**Kick-off: arc welding robot**

Our dealers equip small fabrication shops that weld steel frames and enclosures. They need a six-axis arc welding robot on its own pedestal. It must reach inside an enclosure without its torch cable catching on the work.

**Targets**
- 400 a year, at a works cost of 14,000 euros without the controller and welding source.
- 6 kg at the tool face, with the wrist centre reaching 1,970 mm from the base axis.
- It also carries a wire feeder of up to 15 kg and one 15 kg wire spool (300 mm, 52 mm bore).
- Axis speeds from base to tool: 160, 135, 160, 300, 300 and 500°/s.
- With all lines connected, the base turns 300° in all and the tool 180° either way.
- Repeatability ±0.1 mm.
- Welding current 350 A at 60% duty.
- IP54, among spatter and grinding dust.
- The existing cabinet gives 220 V three-phase servo supply, 3.8 kW continuous.
- At most 450 kg complete, because dealers own 500 kg cranes.
- The pedestal stays within 700 mm square on the floor and holds the arm's foot 800 mm above it.
- ISO 10218-1 applies. If one of the three largest axes overruns at full speed, no structural piece may break.
- A dealer's fitter must be able to split the arm for repair without drawing cables out of the base.

**It must fit**
- Existing risers: four M16 bolts on a 340 mm square.
- Torch mounts: 55 h7 outside, 45 H7 inside, six M4 on a 66 mm circle.
- A stock torch cable, 20 mm thick, with a 22 mm plug at its front end.

We are a machining and sheet-metal shop; other work can be bought in. Our boring head ends at 100 mm. Milled holes in opposite faces of a large piece line up to 0.065 mm at best.

## Design

**What full reach costs at the shoulder**

The worst static case is the arm stretched level. I estimate 34 kg for the lower arm with its drive outputs, 30 kg for the elbow with its drives, 15 kg for neck and fork, and 5 kg for the wrist. Feeder and payload come on top. About the shoulder that gives 9.81 × (34×0.37 + 30×0.825 + 15×0.625 + 15×1.505 + 5×1.825 + 6×1.995) = 887 N m.

About the elbow the same pose gives roughly 250 N m. At the wrist, 6 kg with its centre 100 mm ahead of the tool face, plus the wrist itself, gives 9.81 × (6×0.243 + 5×0.08) = 18 N m.

These masses assume aluminium links. Iron would add about 29 kg to the lower arm and 15 kg to the neck and fork. That is 326 N m more, or about 1,210 N m at the shoulder. The base doesn't move, so it is grey iron, which is cheap and stiff.

**Elbow drive at the elbow, and no balancer**

The shoulder stands 220 mm out from the base axis. The lower arm is 735 mm long between its axes, and the forearm runs 180 mm above the elbow and 1,000 mm out to the wrist centre. A lower arm of 730 mm would leave the reach 4 mm short. Driving the elbow from the shoulder through a parallel linkage would lighten the arm. But the bars would block much of the elbow's 236° of travel, which lets the torch fold back into an enclosure. So the elbow carries its own motor.

A spring balancer at the shoulder isn't needed: a cycloidal reducer rated 1,078 N m carries the 887 N m.

**Motors and reducers for the three large axes**

- Shoulder: a 3 kW, 9.55 N m motor on a 161:1 reducer needs 887/161 = 5.5 N m before losses. A 1.8 kW motor gives 5.7 N m, which leaves only 3% for friction.
- Elbow: a 1.8 kW motor on a 121:1 reducer rated 412 N m.
- Base: the same 1.8 kW motor, through a 78:24 spur pair and a hollow 36.75:1 reducer. The stretched arm has about 155 kg m² about this axis, so the 1,620 N m peak reaches 160°/s in 2.79 × 155/1,620 = 0.27 s.

The reducers' own main bearings carry the links.

The spur pair clears the middle for cables, but its 0.2 mm of backlash shows at the wrist centre: 0.2/78/36.75 × 1,970 = 0.14 mm in all, or 0.07 each way.

**A clear way for the torch cable**

A cable slung beside the forearm would catch on the work, and tool rotation would wind it up. So it runs through the forearm and wrist.

Three wrist motors at the rear of the forearm, with nested drive tubes, would fill that room. Instead the roll motor lies beside the roll axis and drives a strain wave unit with a 48 mm bore by a belt. The two 200 W wrist motors lie in the fork.

The 22 mm plug sets the bores. A fixed steel guide of 24 mm bore passes the roll axis, and a sleeve of 24 mm bore passes the tool reducer. That leaves 1 mm all round, except in the rubber bush at the guide's front end, whose 22 mm bore leaves the plug no play; if it sticks, that bush must be split. The wrist motors' 5 mm leads lie outside the guide, in a 7 mm ring, with one loose turn in the neck.

The tool motor can't sit on the wrist: at 116 mm long it would swing with every bend. Its power comes by belt, cross shaft, mitre gears and a 2:1 spur pair to a 30:1 reducer. The price is that bending the wrist also turns the tool slightly, and the controller must correct for it.

Ratings are 62, 31 and 24 N m for roll, bend and tool, against 18, 18 and about 6 N m (6 kg held 100 mm off the tool axis).

**Castings for 400 a year**

Die-casting tools for links this size would burden 400 sets a year, and milling from solid wastes most of the block. Turret, lower arm, elbow, neck, fork, wrist body, fork covers and the elbow's side cover are therefore A356-T6 sand castings, with 1.5° draft and 3 mm of stock on machined faces. Brackets, lids and motor plates are laser-cut steel.

The shoulder motor's pilot must lie within 0.07 mm of its reducer's, or the input gear binds. That is hardly more than our 0.065 mm. So the 110 mm motor pilot runs right through the wall, and both seats are finished in one holding. A bonded aluminium ring then carries the shaft seal. Both pilots exceed 100 mm and are milled.

Output bolts would crush aluminium under their heads, so 4 mm S355 plates spread the load.

**Pedestal stiffness**

The stretched arm puts about 1,110 N m on the pedestal. The column is a 300 mm square tube with an 8 mm wall and 758 mm long. It tilts by 1.11×10⁶ × 758/(210,000 × 1.33×10⁸) = 3×10⁻⁵ rad, or 0.06 mm at full reach. A 200 mm tube of the same wall would give 0.21 mm. The floor plate is 600 mm square.

**Stopping an overrun**

A rigid stop would pass the whole blow to a casting. Here cast dogs meet rubber buffers on S355 pins. The pin's 22 mm post yields fully at 22³/6 × 345 = 612 N m and is meant to bend before the casting breaks. It is replaced afterwards. That it holds isn't shown yet: the stretched arm brings ½ × 155 × 2.79² = 603 J to the base's stop, enough to bend the post by 603/612 = 1 rad. Whether it tears first must be worked out, and the stop enlarged if so.

**Cables and where they part**

Nine lines rise through a 62 mm tube in the base axis and fill about a quarter of it. Some 600 mm of them lie loose below and take 165° of twist each way, or 275° per metre. They must be ordered for 360.

The harness then runs inside the lower arm and ends in five keyed plugs under the elbow's side cover. The elbow motor has its own plug with 28 A contacts, because its peak is 24 A. Welding cable, gas hose and feeder control follow outside the lower arm. The control line has no plug at the feeder, so to split the arm the torch cable and the shock sensor's lead are unplugged from the feeder, which is unscrewed and stays on its lines.

**Building and servicing it**

1. Join turret, base reducer and base, and bolt them to the pedestal.
2. Add the shoulder drive, then the lower arm, then the elbow with its drives and neck.
3. Put the empty wrist body into the fork. The bend reducer's output screws go down the bore that later holds the mitre gears, so the gears follow.
4. Bolt the fork to the neck, then fit harness, covers, feeder and reel.

The tool belt's pulleys have two flanges each. The belt therefore goes on and comes off together with the cross shaft's pulley.

**Check against the brief**

- Payload and feeder: met on estimated masses; 887 of 1,078 N m at the shoulder, about 270 of 412 at the elbow with no feeder to balance it, and 18 of 31 at the bend axis.
- Reach: met; 220 + 735 + √(1,000² + 180²) = 1,971 mm.
- Speeds: to be tested. The motors must turn at 3,200 to 5,000 rpm, above their rated 3,000, so the order states a top speed: 6,000 rpm for the two wrist motors and 4,000 for the others.
- Turning: met for the base, 330° in all. The tool has 220° either way, but this is to be tested on the torch cable: with the roll axis it is twisted by up to 400° over about 1.1 m. Its maker must say what twist it stands.
- Repeatability: to be tested. The base gears' play alone can use 0.07 mm.
- Supply: to be tested. Lifting with shoulder and elbow together at full speed takes about 2.8 kW, or 3.7 kW at 75% efficiency.
- Welding current: to be tested; the socket is rated 400 A and the torch 350 A.
- IP54: to be tested. The turret's pan and the room under the deck are wet and drain through the pedestal. The motors' orders name no protection class yet, and must.
- Mass: met by estimate, 368 kg of the 450 kg allowed, and some 10 kg more with the heaviest feeder.
- Pedestal: met; 600 mm square of 700, foot at 800 mm.
- ISO 10218-1 and overrun: to be tested, above all at the edge of the iron base's pin socket. The stress there at the post's 612 N m has to be worked out first.
- Splitting the arm: met at the elbow, by the five plugs, by unplugging the torch cable and the shock sensor's lead, and by unscrewing the feeder.
- Torch cable clear of the work: met along the forearm, where it runs inside. How far it bows out between the fork's prongs at 130° of bend is to be tested.
- Risers and spool: met; four M16 holes on a 340 mm square, and a hub for 300 mm spools with a 52 mm bore.
- Torch cable size: to be tested; the 24 mm bores take the 22 mm plug, but the guide's bush leaves it no play.
- Torch mounts: met with 55 h7, 45 H7 and six M4 on 66 mm, but a mount without a slot for the tool face's 4 mm clocking pin needs that pin left out.
- Works cost: not costed; prices must be added up against the 14,000 euros before release. Sand castings, laser-cut brackets, stock belts and mitre gears, and motors shared between axes serve it.

Weak spots that stay open: the shoulder motor's 39 A peak runs through 40 A contacts in the base socket, whose derating must be checked and larger contacts ordered if it falls short, and the 0.07 mm alignment has to be measured on every turret and elbow.

**An earth that can't tear off**

A chafed torch cable can make the wrist live and give someone a shock, so the wrist must stay earthed. A lead in a loop outside the fork could catch on the work and tear, and one between the prongs could be pinched. The earth lead therefore ends on the fork, under its far cover. There a brush on the bearing cap slides on the end of the wrist's bearing seat, round the bend axis. The sealant under that seat lies only round its pilot, so that its rim touches the wrist body bare. The resistance from wrist to earth is to be measured on every robot, and again at each service, because the brush wears. A fault at 350 A would put 28 A/mm² through the 4 mm brush and burn it, so the welding source must cut off at once; whether it does has to be asked of its maker.

design.py (build123d, millimetres) builds the pieces and their assembly, and ends with product, the parts list, where each made piece names the folder of its shop programs. Part 1 of 7:

FILE: design.py
"""Six-axis arc welding robot with a hollow wrist: 6 kg payload, 1,970 mm reach to the wrist centre, on its pedestal."""

import functools
import math
from bisect import bisect
from collections import namedtuple
from itertools import accumulate, pairwise

from build123d import *


# ---------------------------------------------------------------- axes
PEDESTAL_H = 800
J2_OUT, J2_UP = 220, 505  # shoulder, from the middle of the foot
ARM_L = 735
J4_UP = 180  # roll axis above the elbow
FOREARM_L = 1000
POSE = {"J1": 0, "J2": 9.5, "J3": 27.5, "J4": -17, "J5": 35, "J6": 0}  # from upright arm and level forearm; forward and down count plus
TRAVEL = {"J1": (-165, 165), "J2": (-80, 135), "J3": (-155, 81), "J4": (-180, 180), "J5": (-130, 130), "J6": (-220, 220)}

# ---------------------------------------------------------------- shop standards
DRAFT = 1.5
LEAN = math.tan(math.radians(DRAFT))
STOCK = 3  # left on the faces of castings that are machined
LEAD_IN = 0.5
BREAK = 0.35  # the cut edges that a hand meets are broken so much, where a piece is too large to tumble
SLIP, CAST_SLIP, TIGHT = 0.03, 0.07, 0.01  # off a spigot in a bored and in a milled seat, and on a bearing's journal (k5)
BOND = 0.04  # off a shank that is set in retaining compound
PITCH = {3: 0.5, 4: 0.7, 5: 0.8, 6: 1, 8: 1.25, 10: 1.5, 12: 1.75, 16: 2}
TAP_DRILL = {3: 2.5, 4: 3.3, 5: 4.2, 6: 5, 8: 6.8, 10: 8.5, 12: 10.2, 16: 14}
CLEAR = {3: 3.4, 4: 4.5, 5: 5.5, 6: 6.6, 8: 9, 10: 11, 12: 13.5, 16: 17.5}
THREAD_DEPTH = 2.5  # diameters, in a blind hole
DRILL_PAST = 3  # pitches
CORD, GLAND_DEPTH, GLAND_W = 2.5, 2, 3.3  # O-rings are squeezed by a fifth and fill three quarters of their room
PLUG_D, PLUG_PITCH, PLUG_L, PLUG_THREAD = 10, 1, 8, 12  # grease ports, for taper plugs DIN 906 M10 x 1
REAMING = 0.2  # left in a hole by the drill before the reamer
LOOM_D, WELD_CABLE_D, HOSE_D, TORCH_CABLE_D, CONDUIT_D, LEAD_D = 34, 16, 8, 20, 12, 5
# Each axis is at zero where a gauge pin passes through both links (J1, J2, J3, J5), or where a blade lies in the notches of both (J4, J6)
ZERO_PIN, WRIST_ZERO_PIN, ZERO_DEPTH, NOTCH_W, NOTCH_DEPTH, NOTCH_L = 6, 4, 10, 3, 2.5, 6

# a place turned so that its z looks that way
UP, DOWN, NEAR, FAR, AHEAD, BEHIND = Rot(0, 0, 0), Rot(180, 0, 0), Rot(90, 0, 0), Rot(-90, 0, 0), Rot(0, 90, 0), Rot(0, -90, 0)


def polar(radius, angle):
    return radius * math.cos(math.radians(angle)), radius * math.sin(math.radians(angle))


def ring(circle, count, first=0):
    return [Pos(*polar(circle / 2, first + 360 * k / count)) for k in range(count)]


def grid(width, height):
    return [Pos(x * width / 2, y * height / 2) for x, y in ((1, 1), (-1, 1), (-1, -1), (1, -1))]


def on(frame, places):
    return [frame * place for place in places]


def lifted(places, height):
    return [place * Pos(0, 0, height) for place in places]


def turned_over(places):
    return [place * DOWN for place in places]


def oblong(width, height, radius, x=0, y=0):
    """The four corner circles of a rounded rectangle."""
    return [(x + a * (width / 2 - radius), y + b * (height / 2 - radius), radius) for a, b in ((1, 1), (-1, 1), (-1, -1), (1, -1))]


# ---------------------------------------------------------------- bought drives
Servo = namedtuple("Servo", "name frame length pilot pilot_h circle screw flange shaft shaft_l key key_l rotor_d rotor_l grams")
SERVO_3000 = Servo("AC servo motor 3 kW, 220 V, 13 A, 9.55 N m, top speed 4000 rpm, 24 V brake 16 N m, 17-bit absolute encoder, with oil seal", 130, 275, 110, 5, 145, 8, 14, 22, 55, 6, 32, 72, 125, 13000)
SERVO_1800 = Servo("AC servo motor 1.8 kW, 220 V, 8 A, 5.7 N m, top speed 4000 rpm, 24 V brake 8 N m, 17-bit absolute encoder, with oil seal", 130, 225, 110, 5, 145, 8, 14, 22, 55, 6, 32, 72, 75, 9500)
SERVO_400 = Servo("AC servo motor 400 W, 220 V, 2.6 A, 1.27 N m, top speed 4000 rpm, 24 V brake 1.3 N m, 17-bit absolute encoder", 60, 135, 50, 3, 70, 4, 8, 14, 30, 5, 16, 32, 55, 1700)
SERVO_200 = Servo("AC servo motor 200 W, 220 V, 1.5 A, 0.64 N m, top speed 6000 rpm, 24 V brake 1.3 N m, 17-bit absolute encoder", 60, 116, 50, 3, 70, 4, 8, 11, 30, 4, 16, 32, 36, 1300)
KEY_SEAT = {2: (1.2, 1), 3: (1.8, 1.4), 4: (2.5, 1.8), 5: (3, 2.3), 6: (3.5, 2.8)}  # DIN 6885: depth in the shaft and in the hub
SHAFT_SHOULDER = 1  # past the pilot
KEY_END = 3  # from the key to the shaft's end
OIL_SEAL = (28, 47, 4.5)  # in the pilot of a motor of frame 130


def clusters(first, spots):
    """Three groups of bolts, one between each two cranks of a cycloidal reducer."""
    return [Pos(*polar(radius, first + turn + angle)) for turn in (0, 120, 240) for radius, angle in spots]


# heights count from the output face toward the motor; seat: the face of the flange that lies on the housing
Cycloid = namedtuple("Cycloid", "name ratio od circle count screw flange seat body back output bolt bolts bore cranks crank_turn grams")
J2_BOLT_SPOTS, J3_BOLT_SPOTS = [(72, -17), (72, 0), (72, 17), (49, 0)], [(52, -11), (52, 11), (33, 0)]
J2_BOLT_TURN, J3_BOLT_TURN = 6, 60
RV_J1 = Cycloid("cycloidal reducer, hollow 100C, 36.75 to 1, 980 N m", 36.75, 250, 233, 14, 10, 20, 55, 210, 67, 184, 12, ring(150, 9), 73, 120, 60, 19500)
RV_J2 = Cycloid("cycloidal reducer 110E, 161 to 1, 1078 N m", 161, 244, 226, 12, 10, 22, 48, 208, 68, 182, 12, clusters(J2_BOLT_TURN, J2_BOLT_SPOTS), 26, 96, J2_BOLT_TURN + 60, 17400)
RV_J3 = Cycloid("cycloidal reducer 40E, 121 to 1, 412 N m", 121, 190, 175, 16, 8, 18, 42, 160, 54, 135, 10, clusters(J3_BOLT_TURN, J3_BOLT_SPOTS), 22, 72, J3_BOLT_TURN + 60, 9300)
RV_PILOT = 5  # depth of the recess that centres an output flange
RV_GEARS = 14  # room of the spur stage behind the case
RV_THREAD = 20  # depth of the threads in an output flange
RV_PIN_HOLE = 16  # depth of the pin's hole in the output flanges of J2 and J3
SLEEVE_D = 40  # of the input gears, under the lip seal
MOTOR_SEAL = (SLEEVE_D, 62, 7)
MOTOR_SEAL_DEPTH = 22  # its seat, below the motor's face
MOTOR_THROAT = 56
# The pilots of the J2 and J3 motors run right through, so that each is finished in one holding with its reducer's pilot and lies in line with it; a ring in it carries the lip seal
# Position, both pilots' play and the shaft's run-out can take 0.09 of the input gear's backlash, which is ordered as 0.1 at least
IN_LINE, CARRIER_SEAT, CARRIER_SEAT_D, CARRIER_LIP = 0.07, 25, 118, 3
SEAL_WASHER = (6.7, 11, 1)  # under the end screws of J2 and J3: it keeps the grease out of the keyway

# heights count from the lower face of the flange toward the output
Wave = namedtuple("Wave", "name ratio od flange circle count screw body depth out length bore shaft output out_circle out_count out_screw hub in_circle in_screw grams")
WAVE_J4 = Wave("strain wave reducer, size 32, large bore 48, 50 to 1, 76 N m, with crossed roller bearing", 50, 147, 11, 132, 12, 5, 115, 32.5, 25, 39.5, 48, 56, 97, 80, 12, 5, 66, 57, 4, 4360)
WAVE_J5 = Wave("strain wave reducer, size 17, high torque, hollow, 100 to 1, 31 N m, with crossed roller bearing", 100, 84, 7, 74, 12, 3, 64, 28.5, 20, 35.5, 19, 24, 54, 38, 8, 4, 32, 25.5, 3, 1000)
WAVE_J6 = Wave("strain wave reducer, size 25, hollow, 30 to 1, 27 N m, with crossed roller bearing", 30, 115, 9, 102, 12, 4, 90, 27.5, 21, 33.5, 29, 35, 76, 66, 6, 4, 40, 35, 3, 2100)
WAVE_PILOT = 2

# HTD 5M belts, 9 wide
BELT_PITCH, BELT_W, BELT_BACK, BELT_LAND = 5, 9, 1.17, 0.57
BELT_TOOTH_W, BELT_TOOTH_H = 3, 1.95
GROOVE_W, GROOVE_DEPTH = 3.2, 2.2
Belt = namedtuple("Belt", "driven driver teeth")
BELT_J4, BELT_J5, BELT_J6 = Belt(44, 30, 84), Belt(24, 24, 160), Belt(24, 24, 130)
PULLEY_HUB_L, PULLEY_FLANGE, PULLEY_FACE = 7, 1.2, 11
WAVE_PULLEY_HUB, WAVE_PULLEY_L, PULLEY_RIM = 4, 16, 2.5  # the hub has the recess for the reducer's input end
PULLEY_MID = PULLEY_HUB_L + PULLEY_FLANGE + PULLEY_FACE / 2


def pitch_radius(teeth):
    return teeth * BELT_PITCH / (2 * math.pi)


def centres(belt):
    """The distance between the pulleys at which the belt is taut."""
    big, small, span = pitch_radius(belt.driven), pitch_radius(belt.driver), belt.teeth * BELT_PITCH / 2
    for _ in range(20):
        a = math.asin((big - small) / span)
        span = (belt.teeth * BELT_PITCH - big * (math.pi + 2 * a) - small * (math.pi - 2 * a)) / (2 * math.cos(a))
    return span


# ---------------------------------------------------------------- pedestal
COLUMN, COLUMN_WALL, COLUMN_R = 300, 8, 20
PLATE_T, TOP_T, TOP_STOCK = 20, 22, 25  # the top plate is faced after welding
TOP_PLATE, FLOOR_PLATE, PLATE_R, PLATE_CHAMFER = 440, 600, 20, 1
ANCHORS, ANCHOR_HOLE = grid(520, 520), 22  # for M20 anchors
PLATE_VENT = 120
COLUMN_L = PEDESTAL_H - PLATE_T - TOP_T
GUSSET_W, GUSSET_H, GUSSET_T, GUSSET_NOSE, GUSSET_SPREAD = 62, 100, 10, 12, 112

# ---------------------------------------------------------------- base (z from the underside of the foot)
FOOT_W, FOOT_R, FOOT_H, FOOT_SEAT, FOOT_SPOT = 396, 28, 24, 22, 34
FOOT_BOLTS, FOOT_PINS, FOOT_PIN_D = grid(340, 340), [Pos(182, 132), Pos(182, -132)], 12
FOOT_PIN_L, DIAMOND_SHANK, DIAMOND_SHANK_L, PRESS = 30, 14, 12, 0.02  # the diamond pin's shank is p6
PIN_HOLES = [(11.8, FOOT_PIN_D, FOOT_PIN_L / 2), (13.5, DIAMOND_SHANK, DIAMOND_SHANK_L)]  # drill, reamer and depth: blind, so that no pin drops through
DRILL_POINT = 0.3  # of a 118 degree drill, in diameters
DRUM_R, DRUM_H, DRUM_WALL = 210, 167, 11
FOOT_WALL = 14  # the drum's wall between foot and deck, which feeds both as they freeze
DECK_Z, DECK_T = 86, 14  # carries the J1 reducer
J1_FACE_Z, J1_BOLT_Z = 105, 82
DRAIN_D, DECK_DRAINS = 8, ring(330, 8, 22.5)  # they also hold the casting on the machine
BOX_END, BOX_W, BOX_H, BOX_WALL = 292, 250, 158, 13  # connector box
PANEL_T, PANEL_W, PANEL_H = 4, 236, 152
BOX_MOUTH = oblong(BOX_W - 2 * BOX_WALL, BOX_H - 2 * BOX_WALL - 6, 10)
PANEL = Pos(-BOX_END, 0, BOX_H / 2) * BEHIND * Rot(0, 0, -90)  # x to the right and y up, seen from behind
PANEL_SCREWS = [Pos(x, y) for x in (-95, -32, 32, 95) for y in (-69, 69)]
# A wall shuts the connector box off from the room under the deck, which is wet and drains through the pedestal; the cables pass it in a rubber transit
BOX_DEPTH, PARTITION_T, PASSAGE_H, PASSAGE_L = 97, 10, 60, 58
PARTITION = PANEL * Pos(0, 0, -BOX_DEPTH)
TRANSIT, TRANSIT_SHAPE, TRANSIT_LIP = PARTITION * Pos(0, -34), oblong(208, 48, 12), 3
J1_STOP_R, J1_STOP_Z, J1_LUG = 250, 160, 36
J1_STOP_BLOCK = [(0, 0, 31), (42, -26, 14), (42, 26, 14)]  # under the roof, it ties the stop's socket to the drum
J1_STOP, J1_ZERO = Pos(-J1_STOP_R, 0, J1_STOP_Z), Pos(*polar(194, 30), DRUM_H - 1)
TUBE_D, TUBE_BORE, TUBE_FLANGE, TUBE_FLANGE_T, TUBE_TOP, TUBE_PILOT = 70, 62, 100, 6, 238, 72  # J1 cable tube
TUBE_SCREWS = ring(89, 4, 45)
TUBE_SEAL = (TUBE_D, 90, 7)
# grease enters J1 by a plug in the drum's far side, a hose under the deck and a recess below the carrier, and leaves by the turret's roof
J1_RECESS, J1_INLET_R, J1_INLET_TURN, J1_FILLER_Z, J1_FILLER_L, J1_OUTLET_AT = 132, 58, 100, 40, 26, (8, -72)
J1_INLET, J1_FILLER = Pos(*polar(J1_INLET_R, J1_INLET_TURN), J1_BOLT_Z) * DOWN, Rot(0, 0, J1_INLET_TURN) * Pos(DRUM_R - 1.5, 0, J1_FILLER_Z) * AHEAD
HOSE_FITTING_L, GREASE_HOSE_D = 20, 6
BASE_EARTH, EARTH_SPOT, EARTH_THREAD = PARTITION * Pos(-88, 42, -2), 24, 10
# on the connector panel; the cut-out and screws are those of a heavy-duty housing size 16 B
HEAVY_SOCKETS, HEAVY_CUTOUT, HEAVY_SCREWS, SOCKET_FLANGE_T = [Pos(-86, 0), Pos(-36, 0)], (35, 82), grid(32, 103), 4
WELD_SOCKET, FEEDER_SOCKET, ROUND_CUTOUT, ROUND_SCREWS = Pos(38, 44), Pos(38, -10), 24, grid(28, 28)
GAS_PORT, EARTH_STUD, FITTING_THREAD = Pos(90, 44), Pos(-61, -34), 12
POWER_SOCKET, SIGNAL_SOCKET = HEAVY_SOCKETS
# Each cable lies in a service loop with 110 mm of slack or more, so that the panel is wired outside the box
# On the panel's axes: where it leaves its socket, the x at which its loop turns, the z of the loop's two legs, and where it passes the transit
Lead = namedtuple("Lead", "d start turn out back transit")
SOCKET_BACK, WELD_LUG = -15, -11  # the welding cable leaves its socket sideways
BASE_LEADS = {
    "J1 power": Lead(9, POWER_SOCKET * Pos(-6, 31), -37, -69, -57, (-93, -30)), "J1 signal": Lead(7, SIGNAL_SOCKET * Pos(-2, 17), 7, -60, -29, (-37, -27)),
    "J2 power": Lead(10, POWER_SOCKET * Pos(5, 20), -19, -80, -29, (-80, -19)), "J2 signal": Lead(7, SIGNAL_SOCKET * Pos(12, 8), 52, -41, -70, (-27, -24)),
    "power trunk": Lead(12, POWER_SOCKET * Pos(2, 6), -10, -78, -28, (-86, -48)), "signal trunk": Lead(10, SIGNAL_SOCKET * Pos(7, 16), 69, -46, -63, (7, -47)),
    "welding": Lead(WELD_CABLE_D, WELD_SOCKET, 101, WELD_LUG, -45, (-10, -47)), "gas": Lead(HOSE_D, GAS_PORT, 41, -64, -47, (92, -24)), "feeder": Lead(HOSE_D, FEEDER_SOCKET, -58, -79, -24, (49, -33))}
BOARD_L, BOARD_W, BOARD_T, BOARD_HOLE, BOARD_SCREWS, STANDOFF_L, STANDOFF_D = 70, 50, 1.6, 3.2, grid(62, 42), 10, 4.2
# Battery and board come out on a hatch in the box's far side, with their leads plugged in; it also lets a hand lay the service loops
BATTERY_HATCH, BATTERY_HATCH_SHAPE, BATTERY_WINDOW = Pos(53 - BOX_END, BOX_W / 2 - 2, 90) * FAR, oblong(100, 118, 7), oblong(78, 96, 7)  # x ahead and y down
BATTERY_HATCH_SCREWS, BATTERY_HATCH_THREAD = grid(86, 104), 7
BOARD = Pos(0, -18, PANEL_T - STANDOFF_L) * DOWN
BATTERY, BATTERY_SCREWS = Pos(0, 27) * DOWN * Rot(0, 0, 90), [Pos(0, -29), Pos(0, 29)]

# ---------------------------------------------------------------- turret (z from the underside of the foot)
RIM_R, RIM_Z, RIM_TOP = 228, 171, 191
PAN_R, PAN_WALL, PAN_TOP, PAN_FLOOR = 220, 10, 292, 183
PAN_FRONT, PAN_SILL = 240, 212  # the wall is lower ahead, and lowest under the cable cover
COVER_FROM, COVER_TO, LID_FROM, LID_TO = -107, -35, 36, 260  # cable cover and the rim under the lid, degrees round the turret
J1_SEAT_Z = J1_FACE_Z + RV_J1.seat
J1_MODULE, J1_GEAR_TEETH, J1_PINION_TEETH = 2, 78, 24
J1_GEAR_Z, J1_GEAR_W, J1_ROOM_TOP, J1_ROOM_D, J1_ROOF = 198, 18, 218, 168, 239
J1_GEAR_HUB, J1_GEAR_RECESS, J1_GEAR_BORE, J1_GEAR_SINK, J1_GEAR_SCREWS = 118, 3, 74, 6.5, ring(104, 6)
J1_BEARING, J1_BEARING_Z, J1_SHOULDER, J1_SUN = (80, 100, 10), 217, 85, 84  # it carries the upper end of the reducer's centre gear
J1_BEARING_TOP = J1_BEARING_Z + J1_BEARING[2]
TUBE_SEAL_TOP = J1_BEARING_TOP + 1 + TUBE_SEAL[2]
J1_PINION_W, J1_PINION_HUB, PINION_WASHER, END_SCREW = 21, 36, (6.6, 30, 3), 6
# Off each tooth, in modules. Of the J1 pair's 0.2 mm, its centres can take 0.12 and the quench 0.06; all of it is 0.07 mm each way at full reach
BACKLASH, J1_BACKLASH = 0.08, 0.05
J1_MOTOR_TURN, J1_MOTOR_Z, J1_MOTOR_BOSS = 100, 252, 126
J1_MOTOR = Rot(0, 0, J1_MOTOR_TURN) * Pos(J1_MODULE * (J1_GEAR_TEETH + J1_PINION_TEETH) / 2, 0, J1_MOTOR_Z)
J1_CASE_TURN = J1_MOTOR_TURN + 180 / RV_J1.count
ARM_Y = -80  # both output faces lie in this plane
J2_AXIS = Pos(J2_OUT, 0, J2_UP) * NEAR  # z toward the lower arm
J2_BOSS_R, J2_MOTOR_Y = 131, 75
J1_OUTLET, J2_OUTLET, OUTLET_DEPTH = Pos(*J1_OUTLET_AT, J1_ROOF), Pos(J2_OUT, 0, J2_UP + J2_BOSS_R), 42  # grease ports
UPRIGHT_WALL = 12
UPRIGHT = [  # height, rear, front, far side, near side, fullness, parting
    (176, 46, 206, -28, 84, 3.5, 0), (240, 16, 236, -28, 74, 3.5, 0), (300, 4, 288, -28, 56, 4, 0), (370, 10, 334, -27, 34, 4.5, 0),
    (430, 24, 346, -26, 27, 5, 0), (475, 58, 346, -25, 25, 5, 0), (530, 112, 338, -24, 24, 5, 0)]
UPRIGHT_PLANE = Plane(origin=(0, 0, 0), x_dir=(0, 0, 1), z_dir=(0, -1, 0))
PAN_DRAINS = [Pos(*polar(180, angle)) for angle in (40, 65, 135, 165, 195, 225, 280, 315)]
TIE_HOLES = [Pos(x, 0, z) * NEAR for x, z in ((44, 335), (46, 378), (250, 330), (110, 335), (200, 335), (90, 375))]  # for cable ties
REEL_PAD_Y, REEL_PAD_X, REEL_PAD_Z = 229, -20, 245
REEL_PAD_SCREWS = on(Pos(REEL_PAD_X, REEL_PAD_Y, REEL_PAD_Z) * FAR, grid(80, 50))
REEL_X, REEL_Z, REEL_D, REEL_W, REEL_BORE, REEL_GAP = -68, 468, 300, 103, 52, 12  # spool S 300 of ISO 544
HOLDER, HOLDER_T = oblong(155, 505, 10, -28, 458), 8
CONDUIT_ARM_X, CONDUIT_ARM_L = -79, 258
CONDUIT_ARM_Z, CONDUIT_ARM_H, CONDUIT_ARM_W, CONDUIT_ARM_T, CONDUIT_X, CONDUIT_Y = 732, 56, 84, 3, -178, 298
CONDUIT_ARM_SCREWS = [Pos(x, 692) for x in (-80, 25)]
LID_T, SKIRT_T, COVER_Z = 4, 2, 277
POST_L, POST_STUD = 35, 8  # it carries the free end of the cable cover
COVER_POST = Pos(-42, -40, COVER_Z - POST_L)
LID_EDGE = [(-56, -300), (-56, 14), (-102, 14), (-102, 300), (-300, 300), (-300, -300)]
COVER_EDGE = [(-53, -300), (260, -300), (165, -92), (-8, -92), (-8, 14), (-53, 14)]
COVER_SADDLE = Pos(118, -150, COVER_Z + LID_T) * Rot(0, 0, 65)
SKIRT_PORT_TURN, SKIRT_PORT_Z, SKIRT_PORT_D = -97, 247, 35
SPARE_TURNS, SPARE_Z, SPARE_D = (-79, -71), 252, 20  # spare ports, shut by blind grommets
# the loom's conduit starts on this box, and the trunks run through it uncut
JUNCTION, JUNCTION_SCREWS, JUNCTION_PORT = Pos(-108, -51, PAN_TOP + LID_T) * Rot(0, 0, -22), [Pos(0, -31), Pos(0, 31)], 44
JUNCTION_L, JUNCTION_W, JUNCTION_H, JUNCTION_WALL, JUNCTION_OUTLET_Z = 80, 80, 64, 3, 37
LID_PORT, TRUNKS = 52, [(-4, -7, 12), (-4, 7, 10)]  # x, y and diameter of the power and the signal trunk
GLAND_THREAD, GLAND_PITCH, GLAND_L, GLAND_NUT = 40, 1.5, 12, (46, 6)
LID_SCREWS = [Pos(*polar(PAN_R - 9, angle), PAN_TOP) for angle in (130, 167, 204, 241)]
SKIRT_FOOT, SKIRT_SCREW_Z, SKIRT_ANGLES = 194, 202, (-98, -73, -46)

STOP_D, STOP_L, STOP_OVER = 40, 36, 2
STOP_POST, STOP_NECK, STOP_ROOT_R, STOP_SOCKET, STOP_SOCKET_L, STOP_FLOOR, STOP_BOSS = 22, 8, 4, 32, 48, 7, 50  # the post's root lies below the socket's mouth
DOG_GAP, DOG_FILLET, J2_DOG_SPREAD = 22, 4, 15  # the gap from a dog to the socket's mouth is the post's lever
J2_DOG_R, J2_DOG_TURN, J3_DOG_R, J3_STOP_TURN = 152, 100, 130, 26  # degrees from ahead toward up


def stop_angles(radius, dog, ends, spread=0):
    past = STOP_OVER + math.degrees(2 * math.asin(STOP_D / 2 / radius) + math.atan(spread / radius))
    return dog + max(ends) + past, dog + min(ends) - past


J2_STOPS = [Pos(*polar(J2_DOG_R, a)) for a in stop_angles(J2_DOG_R, J2_DOG_TURN, [-q for q in TRAVEL["J2"]], J2_DOG_SPREAD)]
J2_STOP_PAD = [(-166, -93, 16), (-84, -93, 16), (-138, -50, 30)]  # the upright's face is raised round the rear stop
J3_STOP, J3_DOG_TURNS = Pos(*polar(J3_DOG_R, J3_STOP_TURN)), stop_angles(J3_DOG_R, J3_STOP_TURN, [-q for q in TRAVEL["J3"]])
J2_ZERO, J3_ZERO, EAR_BACK = (J2_DOG_R, J2_DOG_TURN), (J3_DOG_R, J3_DOG_TURNS[1]), 8  # ears that face a dog at zero

# ---------------------------------------------------------------- lower arm (x from J2 to J3, y ahead, z = 0 on the output faces)
ARM_WALL, ARM_MID, ARM_HUB_Z = 8, -22, -38
J2_HUB_R, J3_HUB_R = 136, 110
ARM = [  # along, rear, front, outer face, inner face, fullness, parting
    (x, rear, front, outer, 1, (4.5, 3.8), ARM_MID) for x, rear, front, outer in (
        (-J2_HUB_R, -J2_HUB_R, J2_HUB_R, -54), (70, -137, 121, -66), (160, -137, 92, -86), (260, -134, 70, -98), (400, -127, 53, -100), (510, -118, 50, -98),
        (590, -112, 57, -88), (660, -110, 86, -70), (ARM_L + J3_HUB_R, -J3_HUB_R, J3_HUB_R, -54))]
ARM_ENDS = dict(start=(J2_HUB_R, "z"), end=(J3_HUB_R, "z"))
MOUTHS = [[(0, 0, 118), (208, -24, 46)], [(612, -22, 45), (ARM_L, 0, 93)]]  # scoops by which the harness enters and leaves
POCKET_Z, POCKET_R, CLAMP_T, CLAMP_PLAY = -21, 13, 4, 0.5  # a steel plate in each pocket spreads the load of the bolts' heads
DOG_ROOT, DOG_BED = -13, oblong(140, 300, 20, 150)  # the wall is solid to here under the dogs, from side to side under that of J2
# grease enters J2 and J3 by the bores of their carriers; J2's plug is sunk between two bolt pockets, and a slanted hole leads on to a well in the middle
J2_INLET_TURN, INLET_SPOT, HUB_RECESS, HUB_WELL = Rot(0, 0, J2_BOLT_TURN + 180), (22, 3), 37, (28, 12)
ARM_INLETS = [J2_INLET_TURN * Pos(74, 0, ARM_HUB_Z + INLET_SPOT[1]) * DOWN, Pos(ARM_L, 0, ARM_HUB_Z) * DOWN]
INLET_DEPTHS, GREASE_WAY, GREASE_WAY_D, GREASE_WAY_L = (17, -ARM_HUB_Z), J2_INLET_TURN * Pos(HUB_WELL[0] / 2, 0, -5.5) * Rot(0, -74, 0), 5, 62
ARM_DOGS = [Rot(0, 0, 90 - J2_DOG_TURN) * Pos(J2_DOG_R, 0), *(Pos(ARM_L, 0) * Pos(*polar(J3_DOG_R, 90 - turn)) for turn in J3_DOG_TURNS)]
DOG_TOPS = [dog * Pos(0, 0, unit.seat - DOG_GAP) for dog, unit in zip(ARM_DOGS, (RV_J2, RV_J3, RV_J3))]
DOG_SHAPES = [[(0, way * J2_DOG_SPREAD, STOP_D / 2) for way in (-1, 1)], [(0, 0, STOP_D / 2)], [(0, 0, STOP_D / 2)]]
ARM_SADDLES = [Pos(x, y, -104) * DOWN * Rot(0, 0, 90) for x, y in ((290, -22), (515, -14))]
ARM_TIES = [Pos(x, y, 4) for x, y in ((140, -80), (150, 44), (222, -48), (222, 0), (586, -40), (586, -4))]  # for cable ties; they also hold the casting on the machine
SADDLE_SPAN, LOOM_SPAN = 46, 62
LOOM_SADDLES = [Pos(*spot) * DOWN * Rot(0, 0, 90) for spot in ((186, -24, -14), (600, -22, ARM_HUB_Z - 1))]

# ---------------------------------------------------------------- elbow (origin on J3, x along the forearm)
J3_BOSS_R, J3_MOTOR_Y = 104, 62
J3_OUTLET = Rot(0, -145, 0) * Pos(0, 0, J3_BOSS_R)  # grease port
STRUT_ANGLE, STRUT_WALL = 41, 8
STRUT = [(20, -80, 88, -33, 33, 3.5, 0), (100, -77, 66, -34, 34, 3.2, 0), (180, -77, 0, -43, 43, 3, 0), (240, -77, -4, -50, 50, 3, 0), (280, -68, -8, -46, 46, 3, 0)]
STRUT_PLANE = Plane(origin=(0, 0, 0), x_dir=(polar(1, STRUT_ANGLE)[0], 0, polar(1, STRUT_ANGLE)[1]), z_dir=(0, -1, 0))
STRUT_PORT, STRUT_PORT_D, STRUT_PORT_Y = Pos(147, 0, 75) * FAR, 26, 37  # for the leads of the J3 and J4 motors and of the shock sensor
STRUT_LEADS = [(-4, 5, 9), (5, 5, 7), (-5, -5, 5), (5, -5, 5), (0, -9, LEAD_D)]  # their places in it, and diameters
STRUT_SPOTS = [(128, 90, 38), (100, 88, 35), (168, 78, 41), (112, 26, 29)]  # x, z and half width at the holes that hold the casting on the machine; bungs shut them
STRUT_HOLES = [Pos(x, 0, z) * NEAR for x, z, _ in STRUT_SPOTS]
BUNGS, BUNG_L = [Pos(x, 0, z) * side * Pos(0, 0, half) for side in (NEAR, FAR) for x, z, half in STRUT_SPOTS], 6
J4_AXIS = Pos(0, 0, J4_UP) * AHEAD * Rot(0, 0, 90)  # z along the forearm, x to the far side, y up
BARREL_R, BARREL_REAR, BARREL_FRONT, J4_SEAT_X, J4_RECESS = 82, 140, 283, 262, 150
BELT_CASE_WALL, BELT_CASE_FRONT, BELT_ROOM_FRONT, J4_PULLEY_PORT = 11, 233, 225, 55
J4_BELT_X = J4_SEAT_X - WAVE_J4.length + WAVE_PILOT - WAVE_PULLEY_HUB - PULLEY_FACE / 2
J4_SPAN = centres(BELT_J4)
BELT_CASE = [(0, 0, 55), (J4_SPAN, 0, 52)]
REAR_PLATE_T, GUIDE_PLAY = 4, 0.2
GUIDE_D, GUIDE_BORE, GUIDE_L = 27, 24, 190  # this tube stands still through J4 and keeps the torch cable off the wrist's leads
REAR_SCREWS = [Pos(x + dx, dy) for (x, _, r), angles in zip(BELT_CASE, ((90, 180, 270), (90, 0, 270))) for dx, dy in (polar(r - BELT_CASE_WALL / 2, a) for a in angles)]
J4_PLATE, J4_PLATE_SCREWS = oblong(60, 88, 12), [Pos(x, y) for x in (-12, 12) for y in (-35.5, 35.5)]
SIDE_Y, SIDE_H, SIDE_EDGE, SIDE_LUG = -86, 57, 26, 10
SIDE = [(178, 142, 30), (240, 160, 40), (236, 228, 42), (182, 236, 34)]  # outline of the side cover: x, z, radius
SIDE_SCREW_SHARES = (0.17, 0.38, 0.6, 0.83)
# the snout leans outward, so that J3 swings the loom's bow round like a crank and bends it to no less than three diameters
SNOUT_X, SNOUT_Z, SNOUT_H, SNOUT_R, SNOUT_LEAN = 168, 146, 66, 25, 70
SNOUT_THREAD, SNOUT_BORE, SNOUT_DEPTH = 32, 26, 26
# Under the side cover the loom ends in five keyed plugs: power for J3, for J4 and for the wrist, and signal for the elbow and for the wrist
PLUG_PAD, PLUG_PAD_D, PLUG_PLATE_T = Pos(238, -77, J4_UP) * NEAR, 50, 2
PLUG_PLATE, PLUG_PLATE_SCREWS = [(-2, -10, 6), (-2, 10, 6), (-30, 55, 16), (-60, 55, 15), (-62, -10, 15)], [Pos(-2, -10), Pos(-2, 10)]
Connector = namedtuple("Connector", "thread pitch length tail nut plug top")  # heights count from the plate's back
M18_CONNECTOR, M23_CONNECTOR = Connector(18, 1, 13, 10, (22, 3), 22, 26), Connector(23, 1, 15, 14, (27, 3), 26, 30)
LOOM_SOCKETS = {"J3 power": Pos(-31, 20), "J4 power": Pos(-62, -10), "elbow signal": Pos(-31, 54), "wrist power": Pos(-63, 22), "wrist signal": Pos(-61, 54)}
CONNECTORS = {name: M23_CONNECTOR if name == "J3 power" else M18_CONNECTOR for name in LOOM_SOCKETS}
FEEDER_PAD_X, FEEDER_PAD_Z, FEEDER_PAD_THREAD = -113, 12, 16
FEEDER_PAD_SCREWS = on(Pos(FEEDER_PAD_X, 0, FEEDER_PAD_Z) * BEHIND, grid(44, 26))
BRACKET_T, BRACKET_R, BRACKET_W, BRACKET_FOOT, SHELF_Z, SHELF_L, INSULATOR_T = 6, 8, 64, 128, 104, 113, 8
FEEDER_FOOT, FEEDER_FOOT_L, FEEDER_HOLES = Pos(-180, 0, SHELF_Z), 92, grid(60, 36)
FEEDER_SCREWS = on(FEEDER_FOOT, FEEDER_HOLES)
FEEDER, FEEDER_L = Pos(-143, 0, J4_UP), 170  # the wire runs along J4
COVER_WALL, RIM_W, GASKET_T, GASKET_GAP = 4, 11, 1, 0.85

# ---------------------------------------------------------------- neck and fork (origin on J4 above J3, x along the forearm)
J4_OUT_X = J4_SEAT_X + WAVE_J4.out
NECK_START, NECK_END, NECK_R, NECK_WAIST, NECK_WALL, NECK_FLANGE_R, NECK_FLANGE_T = 297, 550, 66, 51, 7, 77, 10
NECK_CIRCLE, NECK_SOCKET, NECK_SPIGOT, SPIGOT_L = 142, 118, 104, 3
NECK_SCREWS = ring(NECK_CIRCLE, 12, 15)  # a 10 mm bit holder passes the belly, and a ball-ended driver that leans 4 degrees the other flange
NECK_PIN, NECK_PIN_D, PIN_L = Pos(NECK_CIRCLE / 2, 0), 5, 12  # it clocks each end
J4_TUBE_D, J4_TUBE_BORE, J4_TUBE_REAR, J4_TUBE_FLANGE, J4_TUBE_FLANGE_T = 47, 44, 198, 68, 4
J4_TUBE_SCREWS = ring(57, 3, 15)
FORK = [(602, -26, 26), (745, -12, 40), (860, -236, -200), (FOREARM_L, 0, 55), (770, -10, 100), (604, 62, 28)]  # side outline: x, z, radius
FORK_Y, FORK_GAP, FORK_WEB, FORK_WALL, FORK_BORE = 82, 62, 68, 6, 76
FORK_COVER_H, FORK_COVER_EDGE, FORK_COVER_LUG = 28, 16, 6
FORK_SCREW_SHARES = (0.02, 0.15, 0.27, 0.385, 0.455, 0.525, 0.65, 0.78, 0.905)
SLOT_X, SLOT_R, SLOT_PORT = 790, 36, 44
WRIST_MOTOR_Z, WRIST_MOTOR_Y = 44, 70
J5_MOTOR_X, J6_MOTOR_X = (FOREARM_L - math.sqrt(centres(belt) ** 2 - WRIST_MOTOR_Z**2) for belt in (BELT_J5, BELT_J6))
J5_MOTOR, J6_MOTOR = Pos(J5_MOTOR_X, -WRIST_MOTOR_Y, WRIST_MOTOR_Z) * NEAR, Pos(J6_MOTOR_X, WRIST_MOTOR_Y, WRIST_MOTOR_Z) * FAR
MOTOR_WINDOW, MOTOR_PLATE_T, BELT_ADJUST = oblong(68, 63, 6), 5, 5
WRIST_PLATE, WRIST_PLATE_SCREWS = oblong(98, 60, 10), [Pos(-41, -18), Pos(-41, 18), Pos(41, 0)]
# inside the near web a rib leads from the nose to the pad of the J5 motor, and feeds it as the casting freezes
FEED_RIB, FEED_RIB_Y = [(NECK_END + 20, 16, 8), (J5_MOTOR_X - 48, WRIST_MOTOR_Z, 8)], 46
# under the covers, a hatch in the web across from each wrist motor lets a hand reach its plugs
HATCH, HATCHES = oblong(60, 44, 20), [Pos(J5_MOTOR_X - 13, FORK_WEB, -14) * FAR, Pos(J6_MOTOR_X, -FORK_WEB, -14) * NEAR]
J5_ZERO = polar(49.5, 20)
J5_SEAT_Y, J5_BOSS_Y, J5_BOSS_R, TIP_POCKET = 45, 36, 50, 86
WRIST_BELT_Y = J5_SEAT_Y + WAVE_J5.flange + WAVE_J5.length - WAVE_PILOT + WAVE_PULLEY_HUB + PULLEY_FACE / 2
CAP_Y, CAP_T, CAP_PILOT, CAP_PILOT_L, CAP_D, CAP_LIP, CAP_SCREWS = 74, 5, 70, 5.5, 85, 48, ring(78, 4, 45)

# ---------------------------------------------------------------- wrist (origin on the wrist centre, x along J6)
J6_AXIS = AHEAD * Rot(0, 0, 90)  # z along J6, x to the far side, y up
J5_OUT_Y = J5_SEAT_Y - (WAVE_J5.out - WAVE_J5.flange)
WRIST_GAP, WRIST_CHEEK_R, WRIST_BLOCK_R, WRIST_BLOCK_Y, CHEEK_SEAT_Y = 17, 33, 36, 58, 22
WRIST_R, WRIST_REAR, J6_SEAT_X, J6_FLOOR_X, J6_ROOM = 57.5, 53, 110, 62, 84
# The wrist's earth lead ends on a bare flat of the fork, beside the far hatch; a brush on the bearing cap slides on the bearing seat's end, and earths the wrist past the bearings of J5
WRIST_EARTH, WRIST_EARTH_FLAT, WRIST_EARTH_SCREW, WRIST_EARTH_THREAD = Pos(700, FORK_WEB - 0.5, -16) * FAR * Rot(0, 0, 180), [(0, 0, 6), (16, 0, 6)], 3, 7
EARTH_BRUSH, BRUSH_REACH, BRUSH_D, BRUSH_LEAF, BRUSH_THREAD = Pos(30.5, 0, CAP_Y + CAP_T) * Rot(0, 0, 180), 15, 4, 0.5, 6  # its place is on the bearing cap's axes
LUG_HOLE, LUG_W, LUG_T, LUG_L, LUG_BARREL, LUG_BARREL_L, LUG_WASHER = 3.2, 8, 0.8, 20, 7, 10, (3.2, 7, 0.5)
LUG_MOUTH = Pos(LUG_L, 0, (LUG_BARREL + LUG_T) / 2) * AHEAD
J6_MODULE, J6_GEAR_TEETH, J6_PINION_TEETH, MITRE_TEETH = 1, 48, 24, 24
J6_OFFSET = J6_MODULE * (J6_GEAR_TEETH + J6_PINION_TEETH) / 2
J6_GEAR_W, J6_GEAR_BORE, PINION_ROOM = 11, 29.5, 30
J6_GEAR_X = J6_SEAT_X - WAVE_J6.length + WAVE_PILOT - J6_GEAR_W
MITRE_FACE, MITRE_BACK, MITRE_HUB, MITRE_BORE, MITRE_SCREW_Z = 4, 22, 18, 8, 17
MITRE_KEY = namedtuple("Keyed", "shaft key key_l")(MITRE_BORE, 2, 8)
WRIST_PORTS, WRIST_PORT_DEPTH = [Pos(-WRIST_BLOCK_R, 38, 0) * BEHIND, Pos(74, 0, -52.5) * DOWN], 19  # grease for the mitre gears and for the spur gears
SEAT_PILOT, SEAT_PILOT_L, SEAT_FLANGE, SEAT_FLANGE_T, SEAT_SCREWS, END_CAP = 50, 3, 66, 5, ring(58, 4, 45), (47, 4)
SHORT_BEARING, CROSS_BEARING, TRUNNION_BEARING = (12, 28, 8), (10, 22, 6), (40, 52, 7)
SHORT_SEAT_X, SHORT_SHOULDER, SPACER_WALL = 28, 26, 2
CROSS_SEATS, TRUNNION_Y, CROSS_END = (60, 71), 69, 101
RETAINERS = [Pos(J6_OFFSET, 0, J6_FLOOR_X) * Pos(*polar(17.5, a)) for a in (112, -112)]
J6_SLEEVE_D, J6_SLEEVE_BORE = 28, 24
SLEEVE_FLANGE, SLEEVE_FLANGE_T, SLEEVE_SCREWS, SLEEVE_HEAD, SLEEVE_SINK = 46, 5.5, ring(37, 4, 45), 6.5, 3.5  # the sleeve is screwed into the tool flange's back
J6_SEAL = (J6_SLEEVE_D, 40, 7)
J6_OUT_X = J6_SEAT_X + WAVE_J6.out
FLANGE_D, FLANGE_T, FLANGE_SPIGOT, FLANGE_RECESS, FLANGE_SPIGOT_H, FLANGE_SINK = 82, 12, 55, 45, 3, 5
TOOL_SCREWS = ring(WAVE_J6.out_circle, 6, 30)
TOOL_PIN, TOOL_PIN_D = Rot(0, 0, 17) * Pos(WAVE_J6.out_circle / 2, 0), 4  # it clocks the tool by a slot
FLANGE_X = J6_OUT_X + FLANGE_T
SENSOR_L, SENSOR_D, SENSOR_PLATE = 52, 56, 8
SENSOR_FLOOR, POWER_PIN_D, POWER_PIN_L, POWER_PIN_THREAD = SENSOR_L - 20, 22, 30, 12  # the torch cable's front end passes the guide and the sleeve
# The sensor's cores leave the torch cable along a flat of the pin, and are plugged in inside the sensor
SENSOR_ROOM, PIGTAIL_D, PIGTAIL_R, PIGTAIL_BOW, CONTROL_SOCKET_D, CONTROL_SOCKET_L = 47, 3, 8.5, 18.5, 8, 8
PIGTAIL_RUN = (POWER_PIN_L - CONTROL_SOCKET_L) / 2
TORCH_STRAIGHT, TORCH_BEND_R, TORCH_BEND, TORCH_NECK, NOZZLE_L = 30, 50, 45, 50, 62


# ---------------------------------------------------------------- lofted bodies


def section(x, y0, y1, z0, z1, n, mid, slope, side):
    """The outline across X at x: y0 to y1 wide at height mid, z0 to z1 high. n: 2 an ellipse, 3 full, 6 nearly square; (above, below) if they differ. Both halves lean in from mid by slope, the draft."""
    y, half, edges = (y0 + y1) / 2, (y1 - y0) / 2, []
    for high, power in zip((z1 - mid, z0 - mid), n if isinstance(n, tuple) else (n, n)):
        if abs(high) < 1e-6:
            edges.append(Edge.make_line((x, y1, mid), (x, y0, mid)))
            continue
        lean = min(slope * abs(high), 0.6 * half)
        turns = [k * math.pi / 400 for k in range(401)]
        rise = [abs(math.sin(t)) ** (2 / power) if 0 < k < 400 else 0 for k, t in enumerate(turns)]
        fine = [Vector(x, y + (half - lean * r) * math.copysign(abs(math.cos(t)) ** (2 / power), math.cos(t)), mid + high * r) for t, r in zip(turns, rise)]
        run = [0, *accumulate((b - a).length for a, b in zip(fine, fine[1:]))]
        spots = [(bisect(run, s := run[-1] * k / 12) - 1, s) for k in range(1, 12)]
        points = [fine[0], *(fine[i] + (fine[i + 1] - fine[i]) * ((s - run[i]) / (run[i + 1] - run[i])) for i, s in spots), fine[-1]]
        ways = [Vector(0, -lean, way * high).normalized() * (run[-1] / 12) for way in (1, -1)]
        edges.append(Edge.make_spline(points, ways, parameters=list(range(13)), scale=False))
    return Wire([edges[side < 0], Edge.make_line((x, y0, mid), (x, y1, mid))] if side else edges)


def rounded(s, depth, how):
    """Rows that close the end s over depth: a "dome", a barrel about "y" or "z" (which narrows at its tip, for draft), or "flat" with an edge of that radius."""
    x, y0, y1, z0, z1, n, mid = s
    y, out = (y0 + y1) / 2, []
    for f in (0.12, 0.2, 0.3, 0.4, 0.5, 0.6, 0.7, 0.8, 0.87, 0.93, 0.97, 0.99, 1):
        fy, fz = {"dome": (f, f), "y": (1, f), "z": (f, 1 - (1 - f) ** 4 * 1.3), "flat": (1, 1)}[how]
        edge = abs(depth) * (1 - f) * (how == "flat")
        out.append((x + depth * (1 - math.sqrt(1 - f * f)), y + (y0 - y) * fy + edge, y + (y1 - y) * fy - edge, mid + (z0 - mid) * fz + edge, mid + (z1 - mid) * fz - edge, n, mid))
    return out

def even(rows):
    """Rows at even steps, on curves that pass through the given ones and never overshoot them: a loft through uneven sections bulges."""
    flat = [(*r[:5], *(r[5] if isinstance(r[5], tuple) else (r[5], r[5])), r[6]) for r in rows]
    steps = [math.hypot(b[0] - a[0], max(abs(v - u) for u, v in zip(a[1:5], b[1:5]))) for a, b in zip(flat, flat[1:])]
    rates = [[(v - u) / h for u, v in zip(a, b)] for a, b, h in zip(flat, flat[1:], steps)]
    slopes = [rates[0], *([2 * p * q / (p + q) if p * q > 0 else 0 for p, q in zip(a, b)] for a, b in zip(rates, rates[1:])), rates[-1]]
    out, count = [], min(max(round(sum(steps) / 15), 20), 40)
    for i in range(count):
        s, k = i * sum(steps) / (count - 1), 0
        while k < len(steps) - 1 and s > steps[k]:
            s, k = s - steps[k], k + 1
        t, h = s / steps[k], steps[k]
        r = [(1 + 2 * t) * (1 - t) ** 2 * a + t * (1 - t) ** 2 * h * p + t * t * (3 - 2 * t) * b + t * t * (t - 1) * h * q for a, b, p, q in zip(flat[k], flat[k + 1], slopes[k], slopes[k + 1])]
        out.append((*r[:5], (r[5], r[6]), r[7]))
    return out


def laid(rows, wall, start, end, past):
    rows = [(*r[:5], r[5] if len(r) > 5 else 2.5, r[6] if len(r) > 6 else (r[3] + r[4]) / 2) for r in rows]
    if wall:
        slope = lambda k, i: (rows[min(k + 1, len(rows) - 1)][i] - rows[max(k - 1, 0)][i]) / (rows[min(k + 1, len(rows) - 1)][0] - rows[max(k - 1, 0)][0])
        rows = [(r[0], *(r[i] + wall * math.hypot(1, slope(k, i)) * (1 if i % 2 else -1) for i in range(1, 5)), *r[5:]) for k, r in enumerate(rows)]
    for way, how in ((1, start), (-1, end)):
        first, rest = (rows[0], rows[1:]) if way > 0 else (rows[-1], rows[-2::-1])
        first = (first[0] + way * (wall if how else -past * bool(wall)), *first[1:])
        rows = ((rounded(first, way * max(how[0] - wall, 1), how[1]) if how else [first]) + rest)[::way]
    return even(rows)


def body(rows, wall=0.0, start=None, end=None, side=0, past=1.0, draft=1.5, at=Plane.XY):
    """A smooth solid along X through rows (x, y0, y1, z0, z1, n, mid); n and mid may be left off; mid = z0 (a flat bottom) is for solid bodies with square or dome ends only.
    start, end: (depth, "dome", "y", "z" or "flat") closes that end inside the first or last x, round or with an edge radius, and the next row lies further in than depth; None cuts it square and leaves it open.
    With wall: the room inside, which runs past an open end. side: 1 or -1 gives only what lies above or below mid; a room then reaches 1 past it, so that a half shell is the one less the other. at: where X, Y and Z lie."""
    rows = [(*r[:6], r[6] - side * bool(wall)) for r in laid(rows, wall, start, end, past)]
    near = [(rows[max(k - 1, 0)], rows[min(k + 1, len(rows) - 1)]) for k in range(len(rows))]
    steep = [min(math.hypot(1, max(abs(b[1] - a[1]), abs(b[2] - a[2])) / (b[0] - a[0])), 4) for a, b in near]
    return Solid.make_loft([at * section(*r, math.tan(math.radians(draft)) * s, side) for r, s in zip(rows, steep)])


# ---------------------------------------------------------------- features


def tangents(circles, inset=0):
    """The arcs of an outline that runs anticlockwise round circles (x, y, radius; minus for a hollow): x, y, radius, first angle, sweep."""
    ways = [math.atan2(b[1] - a[1], b[0] - a[0]) - math.acos((a[2] - b[2]) / math.dist(a[:2], b[:2])) for a, b in zip(circles, [*circles[1:], circles[0]])]
    return [(x, y, r - inset, ways[k - 1], (ways[k] - ways[k - 1]) % math.tau - math.tau * (r < 0)) for k, (x, y, r) in enumerate(circles)]


def outline(circles, inset=0):
    if len(circles) == 1:
        return Face(Wire.make_circle(circles[0][2] - inset, Plane(origin=circles[0][:2])))
    arcs = [[Vector(x + r * math.cos(a + sweep * t), y + r * math.sin(a + sweep * t)) for t in (0, 0.5, 1)] for x, y, r, a, sweep in tangents(circles, inset)]
    return Face(Wire([edge for a, b in zip(arcs, [*arcs[1:], arcs[0]]) for edge in (Edge.make_three_point_arc(*a), Edge.make_line(a[2], b[0]))]))


def prism(circles, low, high, inset=0):
    return Solid.extrude(Pos(0, 0, low) * outline(circles, inset), (0, 0, high - low))


def pad(circles, root, tip, edge=0, inset=0):
    """A cast block that has the outline at its tip, widens toward its root by the draft, and has the tip's edge rounded."""
    block = prism(circles, root, tip, inset)
    block = block.draft([f for f in block.faces() if abs(f.normal_at().Z) < 0.5], Plane((0, 0, tip), z_dir=(0, 0, tip - root)), DRAFT)
    return block.fillet(edge, block.faces().sort_by(Axis.Z)[-1 if tip > root else 0].edges()) if edge else block


def half_section(profile):
    """A sketch to revolve about z, through corners (radius, height) or (radius, height, rounding)."""
    face = Face(Wire.make_polygon([(c[0], 0, c[1]) for c in profile]))
    for r, z, rounding in (c for c in profile if len(c) > 2):
        face = face.fillet_2d(rounding, [face.vertices().sort_by_distance((r, 0, z))[0]])
    return face


def turned(profile):
    return Solid.revolve(half_section(profile), 360, Axis.Z)


def contour(start, steps, edge, side=1, nose=None):
    """The corners of steps (diameter, to height), chamfered where they stand out. side: 1 for a shaft, -1 for a bore.
    nose: the depth and length of a cone that leads a seal's lip on; a negative length puts it at the start."""
    corners, radii = [], [None, *(d / 2 for d, _ in steps), None]
    for k, (low, high) in enumerate(pairwise([start, *(z for _, z in steps)])):
        before, r, after = radii[k:k + 3]
        a, b = (edge if other is None else max(0, min(edge, side * (r - other) / 2)) for other in (before, after))
        corners += [(r - side * a, low)] * (a > 0) + [(r, low + a), (r, high - b)] + [(r - side * b, high)] * (b > 0)
    if nose and nose[1] > 0:
        corners[-2:] = [(r, high - nose[1]), (r - nose[0], high)]
    elif nose:
        corners[:2] = [(radii[1] - nose[0], start), (radii[1], start - nose[1])]
    return corners


def lathe_section(shape):
    outside = contour(shape.start, shape.outside, shape.edge, nose=shape.nose)
    inside = contour(shape.start, shape.inside, LEAD_IN, -1) if shape.inside else [(0, shape.start), (0, outside[-1][1])]
    return half_section(outside + inside[::-1])


def gear_section(module, teeth, backlash=BACKLASH):
    """Involute teeth of 20 degrees, the first on x."""
    pitch, pressure = module * teeth / 2, math.radians(20)
    base, tip, root = pitch * math.cos(pressure), pitch + module, pitch - 1.25 * module
    involute = lambda a: math.tan(a) - a
    half = lambda r: math.degrees((math.pi / 2 - backlash) / teeth + involute(pressure) - involute(math.acos(min(1, base / r))))
    radii, edges = [root + (tip - root) * k / 6 for k in range(7)], []
    for k in range(teeth):
        turn, step = 360 * k / teeth, 360 / teeth
        rise, fall = ([polar(r, turn + way * half(r)) for r in radii] for way in (-1, 1))
        edges += [Edge.make_spline([Vector(p) for p in rise]), Edge.make_three_point_arc(rise[-1], polar(tip, turn), fall[-1]), Edge.make_spline([Vector(p) for p in fall[::-1]]),
                  Edge.make_three_point_arc(fall[0], polar(root, turn + step / 2), polar(root, turn + step - half(root)))]
    return Face(Wire(edges))


def bored(*steps, lead=0):
    """A stepped bore below a face: (diameter, depth) from the mouth down, or (diameter, depth, lead-in) for a seat further in. It clears the stock over the face too."""
    mouth = steps[0][0] / 2
    profile, top = [(0, 2 * STOCK), (mouth + lead, 2 * STOCK), *([(mouth + lead, 0), (mouth, -lead)] if lead else [])], None
    for d, depth, *edge in steps:
        if top:
            profile += [(d / 2 + edge[0], -top), (d / 2, -top - edge[0])] if edge else [(d / 2, -top)]
        profile.append((d / 2, -depth))
        top = depth
    return turned([*profile, (0, -top)])


def reamed(d, depth, past=0):
    """A blind hole for a pin, with the end of its drill, which on the mill goes past the reamer."""
    r, drill = d / 2, d - REAMING
    return turned([(0, 1), (r, 1), (r, -depth), (drill / 2, -depth), *[(drill / 2, -depth - past)] * bool(past), (0, -depth - past - DRILL_POINT * drill * (0.6 if past else 1))])


def pin_hole(drill, d, depth):
    return turned([(0, 1), (d / 2, 1), (d / 2, -depth), (drill / 2, -depth), (0, -depth - DRILL_POINT * drill)])


def zero_notch(radius, top, length):
    """In the underside of a rim about z."""
    return prism([(0, NOTCH_DEPTH - NOTCH_W / 2 - radius, NOTCH_W / 2), (0, -radius - NOTCH_W, NOTCH_W / 2)], top - length, top + 1)


def stop_socket():
    return bored((STOP_SOCKET, STOP_SOCKET_L), lead=LEAD_IN)


def tapped(d, through=0, blind=0):
    """A thread below a face, right through a wall or blind with its tap drill."""
    depth = through or blind or THREAD_DEPTH * d
    r, end = TAP_DRILL[d] / 2, depth + DRILL_PAST * PITCH[d]
    return turned([(0, 1), (d / 2, 1), (d / 2, -depth), *([(0, -depth)] if through else [(r, -depth), (r, -end), (0, -end - r * math.tan(math.radians(20)))])])


def grease_port(depth):
    bore = (PLUG_D - PLUG_PITCH) / 2
    return turned([(0, 1), (PLUG_D / 2, 1), (PLUG_D / 2, -PLUG_THREAD), (bore, -PLUG_THREAD), (bore, -depth), (0, -depth)])


def drilled(d, depth):
    return Solid.make_cylinder(d / 2, depth + 1, Plane.XY.offset(-depth))


def faced(circles, height=2 * STOCK):
    return prism(circles, 0, height)


def disc(d):
    return [(0, 0, d / 2)]


def cut(places, tool):
    add([place * tool for place in places], mode=Mode.SUBTRACT)


def join(places, solid):
    add([place * solid for place in places])


def blend(solid, radius):
    """Joins a solid, with a fillet where it meets what is there."""
    add(solid)
    fillet(edges(Select.NEW), radius)


def holes(places, d):
    """Round holes in the sketch."""
    with Locations(places):
        Circle(d / 2, mode=Mode.SUBTRACT)


def pair(span):
    return [Pos(-span / 2, 0), Pos(span / 2, 0)]


def tube(bore, outside, length, start=0):
    return turned([(bore / 2, start), (outside / 2, start), (outside / 2, start + length), (bore / 2, start + length)])


def rim_places(circles, inset, shares):
    """Places along an outline at shares of its length, with x pointing outward."""
    wire = outline(circles, inset).outer_wire()
    return [Pos(wire @ s) * Rot(0, 0, math.degrees(math.atan2((wire % s).Y, (wire % s).X)) - 90) for s in shares]
